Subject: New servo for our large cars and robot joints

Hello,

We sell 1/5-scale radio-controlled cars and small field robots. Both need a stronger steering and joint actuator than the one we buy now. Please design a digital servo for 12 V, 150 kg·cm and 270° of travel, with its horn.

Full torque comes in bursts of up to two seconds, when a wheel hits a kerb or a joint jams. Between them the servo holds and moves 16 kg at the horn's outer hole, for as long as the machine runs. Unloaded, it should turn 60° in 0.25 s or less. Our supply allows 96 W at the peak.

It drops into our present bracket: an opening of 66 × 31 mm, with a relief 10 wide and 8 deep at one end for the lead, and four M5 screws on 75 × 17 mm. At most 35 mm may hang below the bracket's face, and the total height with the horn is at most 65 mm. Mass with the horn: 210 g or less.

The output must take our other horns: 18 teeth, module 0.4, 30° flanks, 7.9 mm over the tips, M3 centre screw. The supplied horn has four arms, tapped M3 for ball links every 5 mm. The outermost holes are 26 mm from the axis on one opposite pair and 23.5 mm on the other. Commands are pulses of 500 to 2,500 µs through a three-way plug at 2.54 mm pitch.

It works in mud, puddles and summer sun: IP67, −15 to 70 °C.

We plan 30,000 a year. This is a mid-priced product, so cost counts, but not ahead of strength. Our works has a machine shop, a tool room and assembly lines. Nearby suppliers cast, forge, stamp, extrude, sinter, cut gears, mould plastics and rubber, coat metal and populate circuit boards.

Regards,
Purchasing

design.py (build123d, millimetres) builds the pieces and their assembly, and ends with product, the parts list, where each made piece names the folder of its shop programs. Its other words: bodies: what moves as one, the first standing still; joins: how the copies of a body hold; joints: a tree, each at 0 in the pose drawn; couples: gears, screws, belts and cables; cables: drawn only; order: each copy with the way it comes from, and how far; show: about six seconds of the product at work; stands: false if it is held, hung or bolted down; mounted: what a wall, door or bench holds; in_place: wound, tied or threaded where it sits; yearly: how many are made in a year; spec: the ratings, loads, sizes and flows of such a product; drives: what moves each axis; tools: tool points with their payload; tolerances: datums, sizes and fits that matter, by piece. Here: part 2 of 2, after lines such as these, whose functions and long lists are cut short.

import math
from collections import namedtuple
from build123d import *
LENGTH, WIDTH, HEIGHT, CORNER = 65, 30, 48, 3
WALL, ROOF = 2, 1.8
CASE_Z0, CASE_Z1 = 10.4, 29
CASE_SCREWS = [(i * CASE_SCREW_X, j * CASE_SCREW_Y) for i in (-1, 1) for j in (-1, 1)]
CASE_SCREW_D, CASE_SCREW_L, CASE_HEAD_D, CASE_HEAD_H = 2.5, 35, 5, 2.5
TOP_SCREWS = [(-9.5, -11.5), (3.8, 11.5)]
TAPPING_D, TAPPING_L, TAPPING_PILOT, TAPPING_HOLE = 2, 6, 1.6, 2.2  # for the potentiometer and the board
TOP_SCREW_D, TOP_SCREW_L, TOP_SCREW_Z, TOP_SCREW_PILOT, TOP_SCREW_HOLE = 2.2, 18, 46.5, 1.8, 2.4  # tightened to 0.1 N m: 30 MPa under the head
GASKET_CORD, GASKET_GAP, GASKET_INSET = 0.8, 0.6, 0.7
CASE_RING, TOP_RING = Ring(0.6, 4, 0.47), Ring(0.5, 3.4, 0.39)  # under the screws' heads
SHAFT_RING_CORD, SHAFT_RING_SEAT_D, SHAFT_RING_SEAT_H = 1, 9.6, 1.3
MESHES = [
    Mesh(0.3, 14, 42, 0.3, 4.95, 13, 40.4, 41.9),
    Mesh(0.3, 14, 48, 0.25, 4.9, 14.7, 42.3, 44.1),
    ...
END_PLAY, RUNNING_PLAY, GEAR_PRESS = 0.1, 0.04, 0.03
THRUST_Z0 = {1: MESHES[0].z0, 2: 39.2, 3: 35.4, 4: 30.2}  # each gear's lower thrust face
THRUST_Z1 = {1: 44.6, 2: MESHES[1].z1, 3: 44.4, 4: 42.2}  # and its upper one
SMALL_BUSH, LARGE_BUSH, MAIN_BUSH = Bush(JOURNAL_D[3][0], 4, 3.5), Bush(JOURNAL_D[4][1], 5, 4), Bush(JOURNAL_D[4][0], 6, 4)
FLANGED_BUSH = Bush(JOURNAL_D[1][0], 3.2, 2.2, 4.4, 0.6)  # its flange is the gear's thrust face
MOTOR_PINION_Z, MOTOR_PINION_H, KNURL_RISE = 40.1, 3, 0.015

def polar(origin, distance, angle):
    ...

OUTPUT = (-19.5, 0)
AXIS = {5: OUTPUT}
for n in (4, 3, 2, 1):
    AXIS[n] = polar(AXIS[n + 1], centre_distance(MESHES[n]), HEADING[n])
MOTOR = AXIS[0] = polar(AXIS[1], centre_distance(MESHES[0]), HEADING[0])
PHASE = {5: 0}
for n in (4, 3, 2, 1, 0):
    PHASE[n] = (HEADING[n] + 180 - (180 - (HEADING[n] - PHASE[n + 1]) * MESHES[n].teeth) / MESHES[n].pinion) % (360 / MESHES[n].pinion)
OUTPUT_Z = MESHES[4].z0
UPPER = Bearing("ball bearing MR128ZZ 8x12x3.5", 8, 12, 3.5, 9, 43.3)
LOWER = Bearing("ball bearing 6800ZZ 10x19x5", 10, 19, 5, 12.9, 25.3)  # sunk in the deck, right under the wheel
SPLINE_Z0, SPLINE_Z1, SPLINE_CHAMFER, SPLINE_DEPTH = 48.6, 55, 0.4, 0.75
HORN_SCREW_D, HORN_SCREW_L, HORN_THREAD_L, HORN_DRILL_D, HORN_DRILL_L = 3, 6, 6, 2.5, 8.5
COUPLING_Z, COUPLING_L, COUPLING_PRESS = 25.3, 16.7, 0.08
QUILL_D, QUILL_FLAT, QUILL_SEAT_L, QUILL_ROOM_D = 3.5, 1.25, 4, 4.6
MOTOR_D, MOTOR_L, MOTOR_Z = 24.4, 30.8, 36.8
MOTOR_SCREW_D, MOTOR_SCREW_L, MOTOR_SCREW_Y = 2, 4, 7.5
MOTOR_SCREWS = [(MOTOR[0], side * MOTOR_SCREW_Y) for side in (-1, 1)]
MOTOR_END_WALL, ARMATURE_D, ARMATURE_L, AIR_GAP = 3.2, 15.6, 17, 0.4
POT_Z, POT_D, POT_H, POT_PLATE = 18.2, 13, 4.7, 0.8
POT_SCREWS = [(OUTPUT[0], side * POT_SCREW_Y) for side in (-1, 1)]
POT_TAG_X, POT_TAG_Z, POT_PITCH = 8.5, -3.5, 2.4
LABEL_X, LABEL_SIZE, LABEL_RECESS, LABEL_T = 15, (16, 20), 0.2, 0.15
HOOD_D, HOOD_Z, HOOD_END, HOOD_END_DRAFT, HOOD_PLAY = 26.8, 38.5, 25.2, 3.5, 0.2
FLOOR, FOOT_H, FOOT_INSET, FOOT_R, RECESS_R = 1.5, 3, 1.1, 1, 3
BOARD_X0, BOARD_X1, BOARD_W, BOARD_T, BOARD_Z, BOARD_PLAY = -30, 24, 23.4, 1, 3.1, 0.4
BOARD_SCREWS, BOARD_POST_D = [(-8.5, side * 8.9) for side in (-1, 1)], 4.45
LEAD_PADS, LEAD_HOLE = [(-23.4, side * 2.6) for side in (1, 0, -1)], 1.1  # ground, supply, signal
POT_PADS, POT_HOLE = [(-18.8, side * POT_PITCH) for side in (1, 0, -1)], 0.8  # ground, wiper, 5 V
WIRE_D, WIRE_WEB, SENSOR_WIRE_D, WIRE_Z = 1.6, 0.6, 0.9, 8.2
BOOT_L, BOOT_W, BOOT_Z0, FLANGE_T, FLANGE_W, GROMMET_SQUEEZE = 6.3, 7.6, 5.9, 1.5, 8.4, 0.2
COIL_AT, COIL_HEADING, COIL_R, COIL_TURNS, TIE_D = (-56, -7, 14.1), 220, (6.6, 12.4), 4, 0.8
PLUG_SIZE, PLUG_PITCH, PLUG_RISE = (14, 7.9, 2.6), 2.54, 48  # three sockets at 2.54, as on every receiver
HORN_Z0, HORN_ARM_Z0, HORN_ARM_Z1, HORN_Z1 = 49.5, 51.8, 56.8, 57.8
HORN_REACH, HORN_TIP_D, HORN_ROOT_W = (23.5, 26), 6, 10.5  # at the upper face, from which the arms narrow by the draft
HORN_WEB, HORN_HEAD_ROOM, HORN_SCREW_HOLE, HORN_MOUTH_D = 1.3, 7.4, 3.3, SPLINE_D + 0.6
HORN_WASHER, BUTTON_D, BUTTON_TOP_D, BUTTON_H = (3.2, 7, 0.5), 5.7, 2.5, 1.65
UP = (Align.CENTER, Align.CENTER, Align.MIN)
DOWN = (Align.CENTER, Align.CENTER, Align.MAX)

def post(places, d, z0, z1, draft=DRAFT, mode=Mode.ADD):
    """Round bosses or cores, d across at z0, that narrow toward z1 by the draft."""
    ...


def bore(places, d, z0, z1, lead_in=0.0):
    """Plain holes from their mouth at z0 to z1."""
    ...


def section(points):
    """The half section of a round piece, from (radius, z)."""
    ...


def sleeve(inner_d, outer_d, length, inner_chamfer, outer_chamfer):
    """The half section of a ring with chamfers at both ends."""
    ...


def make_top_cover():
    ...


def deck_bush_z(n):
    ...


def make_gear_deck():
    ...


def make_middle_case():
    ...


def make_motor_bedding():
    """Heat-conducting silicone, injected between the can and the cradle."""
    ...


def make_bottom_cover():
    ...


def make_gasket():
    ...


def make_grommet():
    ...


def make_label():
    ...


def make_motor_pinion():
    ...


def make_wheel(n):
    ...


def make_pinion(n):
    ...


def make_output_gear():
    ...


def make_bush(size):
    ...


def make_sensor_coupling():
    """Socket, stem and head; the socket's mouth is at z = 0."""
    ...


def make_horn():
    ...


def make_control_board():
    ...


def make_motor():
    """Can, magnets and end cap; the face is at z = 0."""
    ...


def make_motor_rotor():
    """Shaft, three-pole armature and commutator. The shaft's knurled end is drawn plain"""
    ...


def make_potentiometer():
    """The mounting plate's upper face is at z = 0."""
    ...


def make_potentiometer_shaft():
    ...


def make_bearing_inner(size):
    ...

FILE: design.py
def make_bearing_outer(size):
    """One with the balls and shields, which lie a little below the faces"""
    with BuildPart() as ring:
        revolve(section(sleeve(size.ring_d + 0.06, size.d, size.width, 0, 0.1)), Axis.Z)
        bore([(0, 0)], size.d - 1.1, 0, 0.2)
        bore([(0, 0)], size.d - 1.1, size.width, size.width - 0.2)
    return ring.part


def make_o_ring(inner_d, cord):
    with BuildPart() as ring:
        Torus((inner_d + cord) / 2, cord / 2)
    return ring.part


def make_pan_screw(d, length, head_d, head_h, point):
    """A pan head with a cross recess; point is the length of the tapered tip."""
    with BuildPart() as screw:
        Cylinder(head_d / 2, head_h, align=UP)
        fillet(screw.edges().group_by(Axis.Z)[-1], head_h / 2)
        post([(0, 0)], d, 0, point - length, 0)
        post([(0, 0)], d, point - length, -length, 26)
        with BuildSketch(Plane.XY.offset(head_h)):
            Rectangle(0.55 * head_d, 0.14 * head_d)
            Rectangle(0.14 * head_d, 0.55 * head_d)
        extrude(amount=-0.6 * head_h, mode=Mode.SUBTRACT)
    return screw.part


def make_case_screw():
    with BuildPart() as screw:
        Cylinder(CASE_HEAD_D / 2, CASE_HEAD_H, align=UP)
        Cylinder(CASE_SCREW_D / 2, CASE_SCREW_L, align=DOWN)
        ends = screw.edges().group_by(Axis.Z)
        chamfer(ends[0] + ends[-1], 0.35)
        with BuildSketch(Plane.XY.offset(CASE_HEAD_H)):
            RegularPolygon(1, 6, major_radius=False)
        extrude(amount=-1.4, mode=Mode.SUBTRACT)
    return screw.part


def make_horn_screw():
    with BuildPart() as screw:
        with BuildSketch(Plane.XZ):
            with BuildLine():
                Polyline((BUTTON_TOP_D / 2, BUTTON_H), (0, BUTTON_H), (0, 0), (BUTTON_D / 2, 0), (BUTTON_D / 2, 0.3))
                RadiusArc((BUTTON_D / 2, 0.3), (BUTTON_TOP_D / 2, BUTTON_H), -3.2)
            make_face()
        revolve(axis=Axis.Z)
        Cylinder(HORN_SCREW_D / 2, HORN_SCREW_L, align=DOWN)
        chamfer(screw.edges().group_by(Axis.Z)[0], 0.35)
        with BuildSketch(Plane.XY.offset(BUTTON_H)):
            RegularPolygon(1, 6, major_radius=False)
        extrude(amount=-1.1, mode=Mode.SUBTRACT)
    return screw.part


def make_horn_washer():
    """A spring washer, pressed flat."""
    with BuildPart() as washer:
        revolve(section(sleeve(*HORN_WASHER, 0, 0)), Axis.Z)
    return washer.part


def make_plug():
    """The wires enter at x = 0."""
    length, width, height = PLUG_SIZE
    with BuildPart() as plug:
        Box(*PLUG_SIZE, align=(Align.MIN, Align.CENTER, Align.CENTER))
        chamfer(plug.edges().filter_by(Axis.X).group_by(Axis.Z)[0], 0.5)  # the key
        for y in (-PLUG_PITCH, 0, PLUG_PITCH):
            with Locations((length, y, 0)):
                Box(12, 0.9, 0.9, mode=Mode.SUBTRACT)
            with Locations((length - 3.5, y, height / 2), (length - 7, y, height / 2)):
                Box(2, 1.5, 1, mode=Mode.SUBTRACT)
    return plug.part


# ---- Places


def on_axis(n, z):
    return Location((*AXIS[n], z), (0, 0, PHASE[n]))


def coil_frame():
    """The upright plane of the coiled lead: x along the floor, y up."""
    along = Vector(*polar((0, 0), 1, COIL_HEADING), 0)
    return Plane(COIL_AT, x_dir=along, z_dir=along.cross(Vector(0, 0, 1)))


def plug_frame():
    coil = coil_frame()
    way = coil.x_dir * math.cos(math.radians(PLUG_RISE)) + coil.y_dir * math.sin(math.radians(PLUG_RISE))
    start = polar(polar((0, 0), COIL_R[1], PLUG_RISE - 90), 4, PLUG_RISE)
    return Plane(coil.from_local_coords(start), x_dir=way, z_dir=way.cross(coil.z_dir))


def lead_wire(k, colour):
    """From its pad through the grommet, four turns round the coil, to the plug. The ribbon turns over as it enters the coil."""
    side, (x, y) = 1 - k, LEAD_PADS[k]
    coil, plug = coil_frame(), plug_frame()
    ends = (-LENGTH / 2 + WALL + FLANGE_T + 0.3, -LENGTH / 2 - BOOT_L - 0.5)
    way = [((x, y, BOARD_Z), (0, 0, 1)), *[((end, side * WIRE_D, WIRE_Z), (-1, 0, 0)) for end in ends]]
    steps = 4 * COIL_TURNS
    for step in range(steps + 1):
        entering = max(1 - step / 4, 0)
        across, outward = polar((0, 0), side * WIRE_D, 180 * (1 - entering))
        angle, r = 90 * step - 90, COIL_R[0] + (COIL_R[1] - COIL_R[0]) * step / steps + outward
        dx, dy = polar((0, 0), 1, angle + 90)
        way.append((coil.from_local_coords((*polar((0, 0), r, angle), across - 3 * WIRE_D * entering)), coil.x_dir * dx + coil.y_dir * dy))
    way.append((plug.origin - coil.z_dir * side * PLUG_PITCH, plug.x_dir))
    return {"d": WIRE_D, "finish": colour, "through": [["case", list(at), list(heading)] for at, heading in way]}


def coil_tie():
    """The twist tie round the foot of the coil."""
    coil, (inner, outer), gap = coil_frame(), COIL_R, (WIRE_D + TIE_D) / 2
    start = ((-inner - gap, -4 * WIRE_D - gap), coil.y_dir)
    way = [start, ((gap - inner, -2 * WIRE_D), coil.z_dir), ((-(inner + outer) / 2, WIRE_D + gap), -coil.y_dir), ((-outer - gap, -WIRE_D / 2), -coil.z_dir), start]
    return {"d": TIE_D, "finish": "white plastic", "through": [["case", list(coil.from_local_coords((0, *at))), list(heading)] for at, heading in way]}


def sensor_wire(k, colour):
    """From the potentiometer's tag to the board, in a loop that lets the board be lifted out."""
    (x, y), tag_x, z = POT_PADS[k], OUTPUT[0] + POT_TAG_X, POT_Z + POT_TAG_Z
    bend, turn_x = 3.2, tag_x + 9
    low = z - 2 * bend
    way = [((tag_x, y, z), (1, 0, 0)), ((turn_x, y, z), (1, 0, 0)), ((turn_x + bend, y, z - bend), (0, 0, -1)), ((turn_x, y, low), (-1, 0, 0)),
           ((x + bend, y, low), (-1, 0, 0)), ((x, y, low - bend), (0, 0, -1)), ((x, y, BOARD_Z + BOARD_T), (0, 0, -1))]
    return {"d": SENSOR_WIRE_D, "finish": colour, "through": [["case", list(at), list(heading)] for at, heading in way]}


if __name__ == "__main__":
    gasket, small_bush, flanged_bush = make_gasket(), make_bush(SMALL_BUSH), make_bush(FLANGED_BUSH)
    case_screw, case_ring = make_case_screw(), make_o_ring(CASE_SCREW_D, CASE_RING.cord)
    top_screw, top_ring = make_pan_screw(TOP_SCREW_D, TOP_SCREW_L, 4.2, 1.83, 1.76), make_o_ring(TOP_SCREW_D, TOP_RING.cord)
    tapping_screw = make_pan_screw(TAPPING_D, TAPPING_L, 3.8, 1.66, 1.6)
    flanged_places = [*[Location((*AXIS[n], deck_bush_z(n))) for n in (1, 2)], Location((*AXIS[1], THRUST_Z1[1] + END_PLAY + FLANGED_BUSH.length), (180, 0, 0))]
    motor_screw = make_pan_screw(MOTOR_SCREW_D, MOTOR_SCREW_L, 4, 1.6, 0.3)
    assembly = Compound(children=[
        Location() * make_top_cover(),  # Top cover-1
        Location() * make_gear_deck(),  # Gear deck-1
        Location((0, 0, CASE_Z0)) * make_middle_case(),  # Middle case-1
        Location() * make_bottom_cover(),  # Bottom cover-1
        Location((0, 0, CASE_Z1 + GASKET_GAP / 2)) * gasket,  # Upper gasket-1
        Location((0, 0, CASE_Z0 - GASKET_GAP / 2)) * gasket,  # Lower gasket-1
        Location() * make_grommet(),  # Grommet-1
        Location((LABEL_X, 0, HEIGHT - LABEL_RECESS)) * make_label(),  # Label-1
        Location((*MOTOR, MOTOR_Z)) * make_motor(),  # Motor-1
        Location((*MOTOR, CASE_Z0)) * make_motor_bedding(),  # Motor bedding-1
        on_axis(0, MOTOR_Z) * make_motor_rotor(),  # Motor rotor-1
        on_axis(0, MOTOR_PINION_Z) * make_motor_pinion(),  # Motor pinion-1
        on_axis(1, MESHES[0].z0) * make_wheel(1),  # First wheel-1
        on_axis(1, THRUST_Z1[1]) * Rot(180, 0, 0) * make_pinion(1),  # First pinion-1
        on_axis(2, MESHES[1].z0) * make_wheel(2),  # Second wheel-1
        on_axis(2, THRUST_Z0[2]) * make_pinion(2),  # Second pinion-1
        on_axis(3, MESHES[2].z0) * make_wheel(3),  # Third wheel-1
        on_axis(3, THRUST_Z0[3]) * make_pinion(3),  # Third pinion-1
        on_axis(4, MESHES[3].z0) * make_wheel(4),  # Fourth wheel-1
        on_axis(4, THRUST_Z0[4]) * make_pinion(4),  # Fourth pinion-1
        on_axis(5, OUTPUT_Z) * make_output_gear(),  # Output gear-1
        *[place * flanged_bush for place in flanged_places],  # Flanged bush
        *[Location((*AXIS[3], z)) * small_bush for z in (deck_bush_z(3), THRUST_Z1[3] + END_PLAY)],  # Small bush
        Location((*AXIS[4], THRUST_Z1[4] + END_PLAY)) * make_bush(LARGE_BUSH),  # Large bush-1
        Location((*AXIS[4], deck_bush_z(4))) * make_bush(MAIN_BUSH),  # Main bush-1
        Location((*OUTPUT, LOWER.z)) * make_bearing_inner(LOWER),  # Lower bearing inner ring-1
        Location((*OUTPUT, LOWER.z)) * make_bearing_outer(LOWER),  # Lower bearing outer ring-1
        Location((*OUTPUT, UPPER.z)) * make_bearing_inner(UPPER),  # Upper bearing inner ring-1
        Location((*OUTPUT, UPPER.z)) * make_bearing_outer(UPPER),  # Upper bearing outer ring-1
        Location((*OUTPUT, UPPER.z + UPPER.width + END_PLAY + SHAFT_RING_SEAT_H / 2)) * make_o_ring(UPPER.bore, SHAFT_RING_CORD),  # Shaft O-ring-1
        Location((*OUTPUT, POT_Z)) * make_potentiometer(),  # Potentiometer-1
        Location((*OUTPUT, POT_Z)) * make_potentiometer_shaft(),  # Potentiometer shaft-1
        Location((*OUTPUT, COUPLING_Z)) * make_sensor_coupling(),  # Sensor coupling-1
        Location((0, 0, BOARD_Z)) * make_control_board(),  # Control board-1
        Location((*OUTPUT, HORN_Z0)) * make_horn(),  # Horn-1
        Location((*OUTPUT, SPLINE_Z1 + HORN_WEB)) * make_horn_washer(),  # Horn washer-1
        Location((*OUTPUT, SPLINE_Z1 + HORN_WEB + HORN_WASHER[2])) * make_horn_screw(),  # Horn screw-1
        *[Location((x, y, FOOT_H), (180, 0, 0)) * case_screw for x, y in CASE_SCREWS],  # Case screw
        *[Location((x, y, FOOT_H + CASE_RING.depth / 2)) * case_ring for x, y in CASE_SCREWS],  # Case screw O-ring
        *[Location((x, y, TOP_SCREW_Z)) * top_screw for x, y in TOP_SCREWS],  # Top screw
        *[Location((x, y, TOP_SCREW_Z - TOP_RING.depth / 2)) * top_ring for x, y in TOP_SCREWS],  # Top screw O-ring
        *[Location((x, y, HOOD_Z)) * motor_screw for x, y in MOTOR_SCREWS],  # Motor screw
        *[Location((x, y, POT_Z - POT_PLATE), (180, 0, 0)) * tapping_screw for x, y in POT_SCREWS],  # Sensor screw
        *[Location((x, y, BOARD_Z), (180, 0, 0)) * tapping_screw for x, y in BOARD_SCREWS],  # Board screw
        plug_frame().location * make_plug(),  # Plug-1
    ])

NYLON = {"material": "PA6-GF30", "finish": "#2b2c2e plastic"}
GEAR_STEEL = {"material": "case-hardening steel 16MnCr5", "finish": "polished steel"}
BRASS = {"material": "brass C360", "finish": "brass"}
# The greased train passes 72% (teeth and pins at a friction of 0.1), so 16.2 N m asks 0.063 N m and 9.5 A of the motor; it has enough for 61%
MOTOR_NAME = "brushed DC motor 370, 24.4 x 30.8, three poles, neodymium magnets, 12 V, 17000 rpm, 11.5 A and 0.075 N m at stall"
POT_NAME = "potentiometer 5 kOhm linear, 13 mm, 330 degree track, no stop"
BEARING_STEEL = {"material": "bearing steel 100Cr6", "finish": "polished steel"}
JOINTS = ["motor", "gear 1", "gear 2", "gear 3", "gear 4", "output"]
PINIONS = ["Motor pinion-1", "First pinion-1", "Second pinion-1", "Third pinion-1", "Fourth pinion-1"]
WHEELS = ["First wheel-1", "Second wheel-1", "Third wheel-1", "Fourth wheel-1", "Output gear-1"]
DECK_BUSH_COPIES, COVER_BUSH_COPIES = ["Flanged bush-1", "Flanged bush-2", "Small bush-1", "Main bush-1"], ["Flanged bush-3", "Small bush-2", "Large bush-1"]
TRAVEL, STALL_TORQUE, SPEED = 270, 16.2, 286
LASTING_TORQUE, PAYLOAD = 4.2, 16
FROM_ABOVE, FROM_BELOW = {"from": [0, 0, 1], "travel": 45}, {"from": [0, 0, -1], "travel": 45}


def copies(name, count):
    return [f"{name}-{k + 1}" for k in range(count)]


product = {
    "name": "Digital servo actuator, 12 V, 150 kg cm, 270 degrees",
    "yearly": 30000,
    "pieces": {
        "Top cover": {"folder": "top_cover", **NYLON},
        "Gear deck": {"folder": "gear_deck", **NYLON},
        "Middle case": {"folder": "middle_case", "material": "aluminium 6063-T6", "finish": "#d81e56 anodised aluminium"},
        "Bottom cover": {"folder": "bottom_cover", **NYLON},
        "Upper gasket": {"folder": "gasket", "material": "silicone", "finish": "#f0561e rubber"},
        "Lower gasket": {"folder": "gasket", "material": "silicone", "finish": "black rubber"},
        "Grommet": {"folder": "grommet", "material": "rubber NBR", "finish": "black rubber"},
        "Label": {"folder": "label", "material": "PET", "finish": "#d23a34 plastic"},
        "Motor pinion": {"folder": "motor_pinion", **BRASS},
        "First wheel": {"folder": "first_wheel", **BRASS},
        "First pinion": {"folder": "first_pinion", **GEAR_STEEL},
        "Second wheel": {"folder": "second_wheel", **GEAR_STEEL},
        "Second pinion": {"folder": "second_pinion", **GEAR_STEEL},
        "Third wheel": {"folder": "third_wheel", **GEAR_STEEL},
        "Third pinion": {"folder": "third_pinion", **GEAR_STEEL},
        "Fourth wheel": {"folder": "fourth_wheel", **GEAR_STEEL},
        "Fourth pinion": {"folder": "fourth_pinion", **GEAR_STEEL},
        "Output gear": {"folder": "output_gear", **GEAR_STEEL, "finish": "nickel"},
        "Flanged bush": {"folder": "flanged_bush", **BRASS},
        "Small bush": {"folder": "small_bush", **BRASS},
        "Large bush": {"folder": "large_bush", **BRASS},
        "Main bush": {"folder": "main_bush", **BRASS},
        "Sensor coupling": {"folder": "sensor_coupling", "material": "acetal (POM)", "finish": "white plastic"},
        "Control board": {"folder": "control_board", "material": "FR4", "finish": "green plastic"},
        "Horn": {"folder": "horn", "material": "aluminium 7075-T6", "finish": "aluminium"},
        "Motor": {"bought": MOTOR_NAME, "material": "steel", "finish": "zinc steel", "grams": 37,
                  "threads": [{"male": False, "d": MOTOR_SCREW_D, "pitch": 0.4, "from": [0, y, 0], "to": [0, y, -MOTOR_END_WALL]} for _, y in MOTOR_SCREWS]},
        "Motor bedding": {"bought": "heat-conducting silicone adhesive, neutral-curing (alkoxy), 1.5 W/mK, thermal gap filler", "material": "silicone", "finish": "grey rubber", "grams": 1.1},
        "Motor rotor": {"bought": MOTOR_NAME, "material": "steel", "finish": "steel", "grams": 18},
        "Potentiometer": {"bought": POT_NAME, "material": "PBT-GF30", "finish": "#1f5f3a plastic", "grams": 2},
        "Potentiometer shaft": {"bought": POT_NAME, "material": "brass", "finish": "brass", "grams": 1},
        "Lower bearing inner ring": {"bought": LOWER.name, **BEARING_STEEL, "grams": 1.6},
        "Lower bearing outer ring": {"bought": LOWER.name, **BEARING_STEEL, "grams": 3.9},
        "Upper bearing inner ring": {"bought": UPPER.name, **BEARING_STEEL, "grams": 0.3},
        "Upper bearing outer ring": {"bought": UPPER.name, **BEARING_STEEL, "grams": 0.7},
        "Shaft O-ring": {"bought": "ORING 8x1"},
        "Case screw O-ring": {"bought": "ORING 2.5x0.6"},
        "Top screw O-ring": {"bought": "ORING 2.2x0.5"},
        "Case screw": {"bought": "thread-forming socket head screw for plastics 2.5 x 35, stainless A2", "material": "stainless steel 304", "finish": "stainless steel", "grams": 1.7,
                       "threads": [{"male": True, "d": CASE_SCREW_D, "pitch": -0.8, "from": [0, 0, 10 - CASE_SCREW_L], "to": [0, 0, -CASE_SCREW_L]}]},
        "Top screw": {"bought": "TAPPING 2.2x18", "finish": "stainless steel"},
        "Sensor screw": {"bought": "TAPPING 2x6"},
        "Board screw": {"bought": "TAPPING 2x6"},
        "Motor screw": {"bought": "ISO7045 M2x4"},
        "Horn washer": {"bought": "DIN137 M3", "finish": "stainless steel"},
        "Horn screw": {"bought": "ISO7380 M3x6", "finish": "stainless steel"},
        "Plug": {"bought": "servo plug, keyed, 3 crimp sockets at 2.54 mm", "material": "PBT-GF30", "finish": "black plastic", "grams": 0.6},
    },
    "bodies": {
        "case": ["Gear deck-1"],
        "motor": ["Motor rotor-1", "Motor pinion-1"],
        **{JOINTS[n]: [PINIONS[n], WHEELS[n - 1]] for n in (1, 2, 3, 4)},
        "output": ["Output gear-1", "Lower bearing inner ring-1", "Upper bearing inner ring-1", "Sensor coupling-1", "Potentiometer shaft-1", "Horn-1", "Horn washer-1", "Horn screw-1"],
    },
    # The motor screws are set with thread locker, and teeth and pins are greased; neither is listed
    "joins": [
        ["Motor pinion-1", "Motor rotor-1", "press"],
        *[[WHEELS[n - 1], PINIONS[n], "press"] for n in (1, 2, 3, 4)],
        *[[bush, "Gear deck-1", "press"] for bush in DECK_BUSH_COPIES],
        *[[bush, "Top cover-1", "press"] for bush in COVER_BUSH_COPIES],
        ["Lower bearing inner ring-1", "Output gear-1", "press"],
        ["Lower bearing outer ring-1", "Gear deck-1", "press"],
        ["Upper bearing inner ring-1", "Output gear-1", "press"],
        ["Upper bearing outer ring-1", "Top cover-1", "press"],
        ["Sensor coupling-1", "Output gear-1", "press"],
        ["Potentiometer shaft-1", "Sensor coupling-1", "press"],
        *[["Motor bedding-1", wall, "glue"] for wall in ("Motor-1", "Middle case-1")],
        ["Control board-1", "Motor-1", "solder"],
        ["Label-1", "Top cover-1", "glue"],
    ],
    "joints": [
        {"name": "output", "type": "hinge", "on": "case", "moves": "output", "at": [*OUTPUT, UPPER.z], "axis": [0, 0, 1], "range": [-TRAVEL / 2, TRAVEL / 2]},
        *[{"name": JOINTS[n], "type": "hinge", "on": "case", "moves": JOINTS[n], "at": [*AXIS[n], MESHES[n].z0], "axis": [0, 0, 1]} for n in (4, 3, 2, 1, 0)],
    ],
    "couples": [{"follows": JOINTS[n], "drive": JOINTS[n + 1], "ratio": -MESHES[n].teeth / MESHES[n].pinion, "between": [PINIONS[n], WHEELS[n]]} for n in (4, 3, 2, 1, 0)],
    # The coupling's head and its seat are held about their sizes, so that the head is tight in every one.
    "tolerances": {
        "Sensor coupling": {"features": [{"at": [-(QUILL_D + COUPLING_PRESS) / 2, 0, COUPLING_L - QUILL_SEAT_L / 2], "size": "js11"}]},
        "Output gear": {"features": [{"at": [-QUILL_D / 2, 0, COUPLING_Z + COUPLING_L - QUILL_SEAT_L / 2 - OUTPUT_Z], "size": "JS11"}]},
    },
    "drives": [{"joint": "output", "by": ["Motor-1", "Motor rotor-1"], "rated": LASTING_TORQUE, "peak": STALL_TORQUE, "speed": SPEED, "brake": False}],
    "tools": [{"on": "Horn-1", "at": [OUTPUT[0], -HORN_REACH[1], HORN_ARM_Z1], "payload_kg": PAYLOAD}],
    # Supply: 9 to 12.6 V from the plug, red and black wires (20 AWG) to J1 of the control board; 8.3 A at stall, 5 mA at rest.
    # Current: a shunt and its amplifier feed the controller, whose pulses hold the winding to 9.5 A, trimmed on the test stand to the stall torque.
    # A blocked horn gets that for 2 s, then 2 A until it comes free or the command changes.
    # Heat leaves the motor through its bedding and the aluminium case. Holding the lasting torque costs 1.7 W, lifting and lowering it 4 W, or 75 K in the winding.
    # From the current and a thermistor under the motor, the controller follows the winding's temperature, and turns the current down at 130 C.
    # 5 V: the board's regulator, 5 mA, for the controller, the amplifier, the thermistor and the potentiometer.
    # Command: pulses of 500 to 2500 us and 3.3 to 5 V on the white wire, to J1 and the controller's comparator (PA7), which switches at its 1.5 V reference and triggers the timer.
    # Motor: the board's H-bridge (30 V MOSFETs); its two tags are soldered into the board.
    # Potentiometer: three wires to the holes RV1; its wiper goes to the controller's converter.
    # There is no brake, fan, fuse or stop button: the servo is stopped by cutting its supply, which the host machine fuses.
    # The lead is one three-wire ribbon, soldered to the board and crimped in the plug; it is drawn as three wires
    "cables": [
        *[lead_wire(k, colour) for k, colour in enumerate(("black plastic", "red plastic", "white plastic"))],
        *[sensor_wire(k, colour) for k, colour in enumerate(("black plastic", "white plastic", "red plastic"))],
        coil_tie(),
    ],
    "order": [
        {"put": ["Gear deck-1"]},
        {"put": DECK_BUSH_COPIES, **FROM_ABOVE},
        {"group": "motor unit", "steps": [{"put": ["Motor-1", "Motor rotor-1"]}, {"put": ["Motor pinion-1"], **FROM_ABOVE}]},
        {"put": ["@motor unit"], **FROM_BELOW},
        {"put": copies("Motor screw", 2), **FROM_ABOVE},
        {"group": "output unit", "steps": [
            {"put": ["Output gear-1"]},
            {"put": ["Lower bearing inner ring-1", "Lower bearing outer ring-1"], **FROM_BELOW},
            {"put": ["Sensor coupling-1"], **FROM_BELOW}]},
        {"put": ["@output unit"], **FROM_ABOVE},
        {"put": ["Potentiometer-1", "Potentiometer shaft-1"], **FROM_BELOW},
        {"put": copies("Sensor screw", 2), **FROM_BELOW},
        *[step for n in (4, 3, 1, 2) for step in (
            {"group": f"compound gear {n}", "steps": [{"put": [PINIONS[n]]}, {"put": [WHEELS[n - 1]], **(FROM_BELOW if n == 1 else FROM_ABOVE)}]},
            {"put": [f"@compound gear {n}"], **FROM_ABOVE})],
        {"put": ["Upper bearing inner ring-1", "Upper bearing outer ring-1"], **FROM_ABOVE},
        {"put": ["Shaft O-ring-1"], **FROM_ABOVE},
        {"put": ["Middle case-1"], **FROM_BELOW},
        {"put": ["Upper gasket-1"], **FROM_ABOVE},
        {"group": "cover unit", "steps": [{"put": ["Top cover-1"]}, {"put": COVER_BUSH_COPIES, **FROM_BELOW}]},
        {"put": ["@cover unit"], **FROM_ABOVE},
        {"put": copies("Top screw O-ring", 2), **FROM_ABOVE},
        {"put": copies("Top screw", 2), **FROM_ABOVE},
        {"put": ["Motor bedding-1"], "in_place": "poured"},
        {"put": ["Lower gasket-1"], **FROM_BELOW},
        {"put": ["Grommet-1"], **FROM_BELOW},
        {"put": ["Plug-1"], **FROM_ABOVE},
        {"put": ["Control board-1"], **FROM_BELOW},
        {"put": copies("Board screw", 2), **FROM_BELOW},
        {"put": ["Bottom cover-1"], **FROM_BELOW},
        {"put": copies("Case screw O-ring", 4), **FROM_BELOW},
        {"put": copies("Case screw", 4), **FROM_BELOW},
        {"put": ["Label-1"], **FROM_ABOVE},
        {"put": ["Horn-1"], **FROM_ABOVE},
        {"put": ["Horn washer-1"], **FROM_ABOVE},
        {"put": ["Horn screw-1"], **FROM_ABOVE},
    ],
    "show": [
        {"move": {"output": TRAVEL / 2}, "seconds": 1.2},
        {"move": {"output": -TRAVEL / 2}, "seconds": 2},
        {"move": {"output": 45}, "seconds": 1.4},
        {"move": {"output": -45}, "seconds": 0.8},
        {"move": {"output": 0}, "seconds": 0.6},
    ],
    "stands": False,
    "mounted": ["Top cover-1"],
    # 96 W is the draw at stall, which the controller ends after 2 s and 26 K. Moving the lasting torque at full speed draws 2.5 A, 30 W.
    "spec": {"grams": 175 + 10, "volts": 12, "watts": 96, "ip": 67, "celsius": [-15, 70]},
}
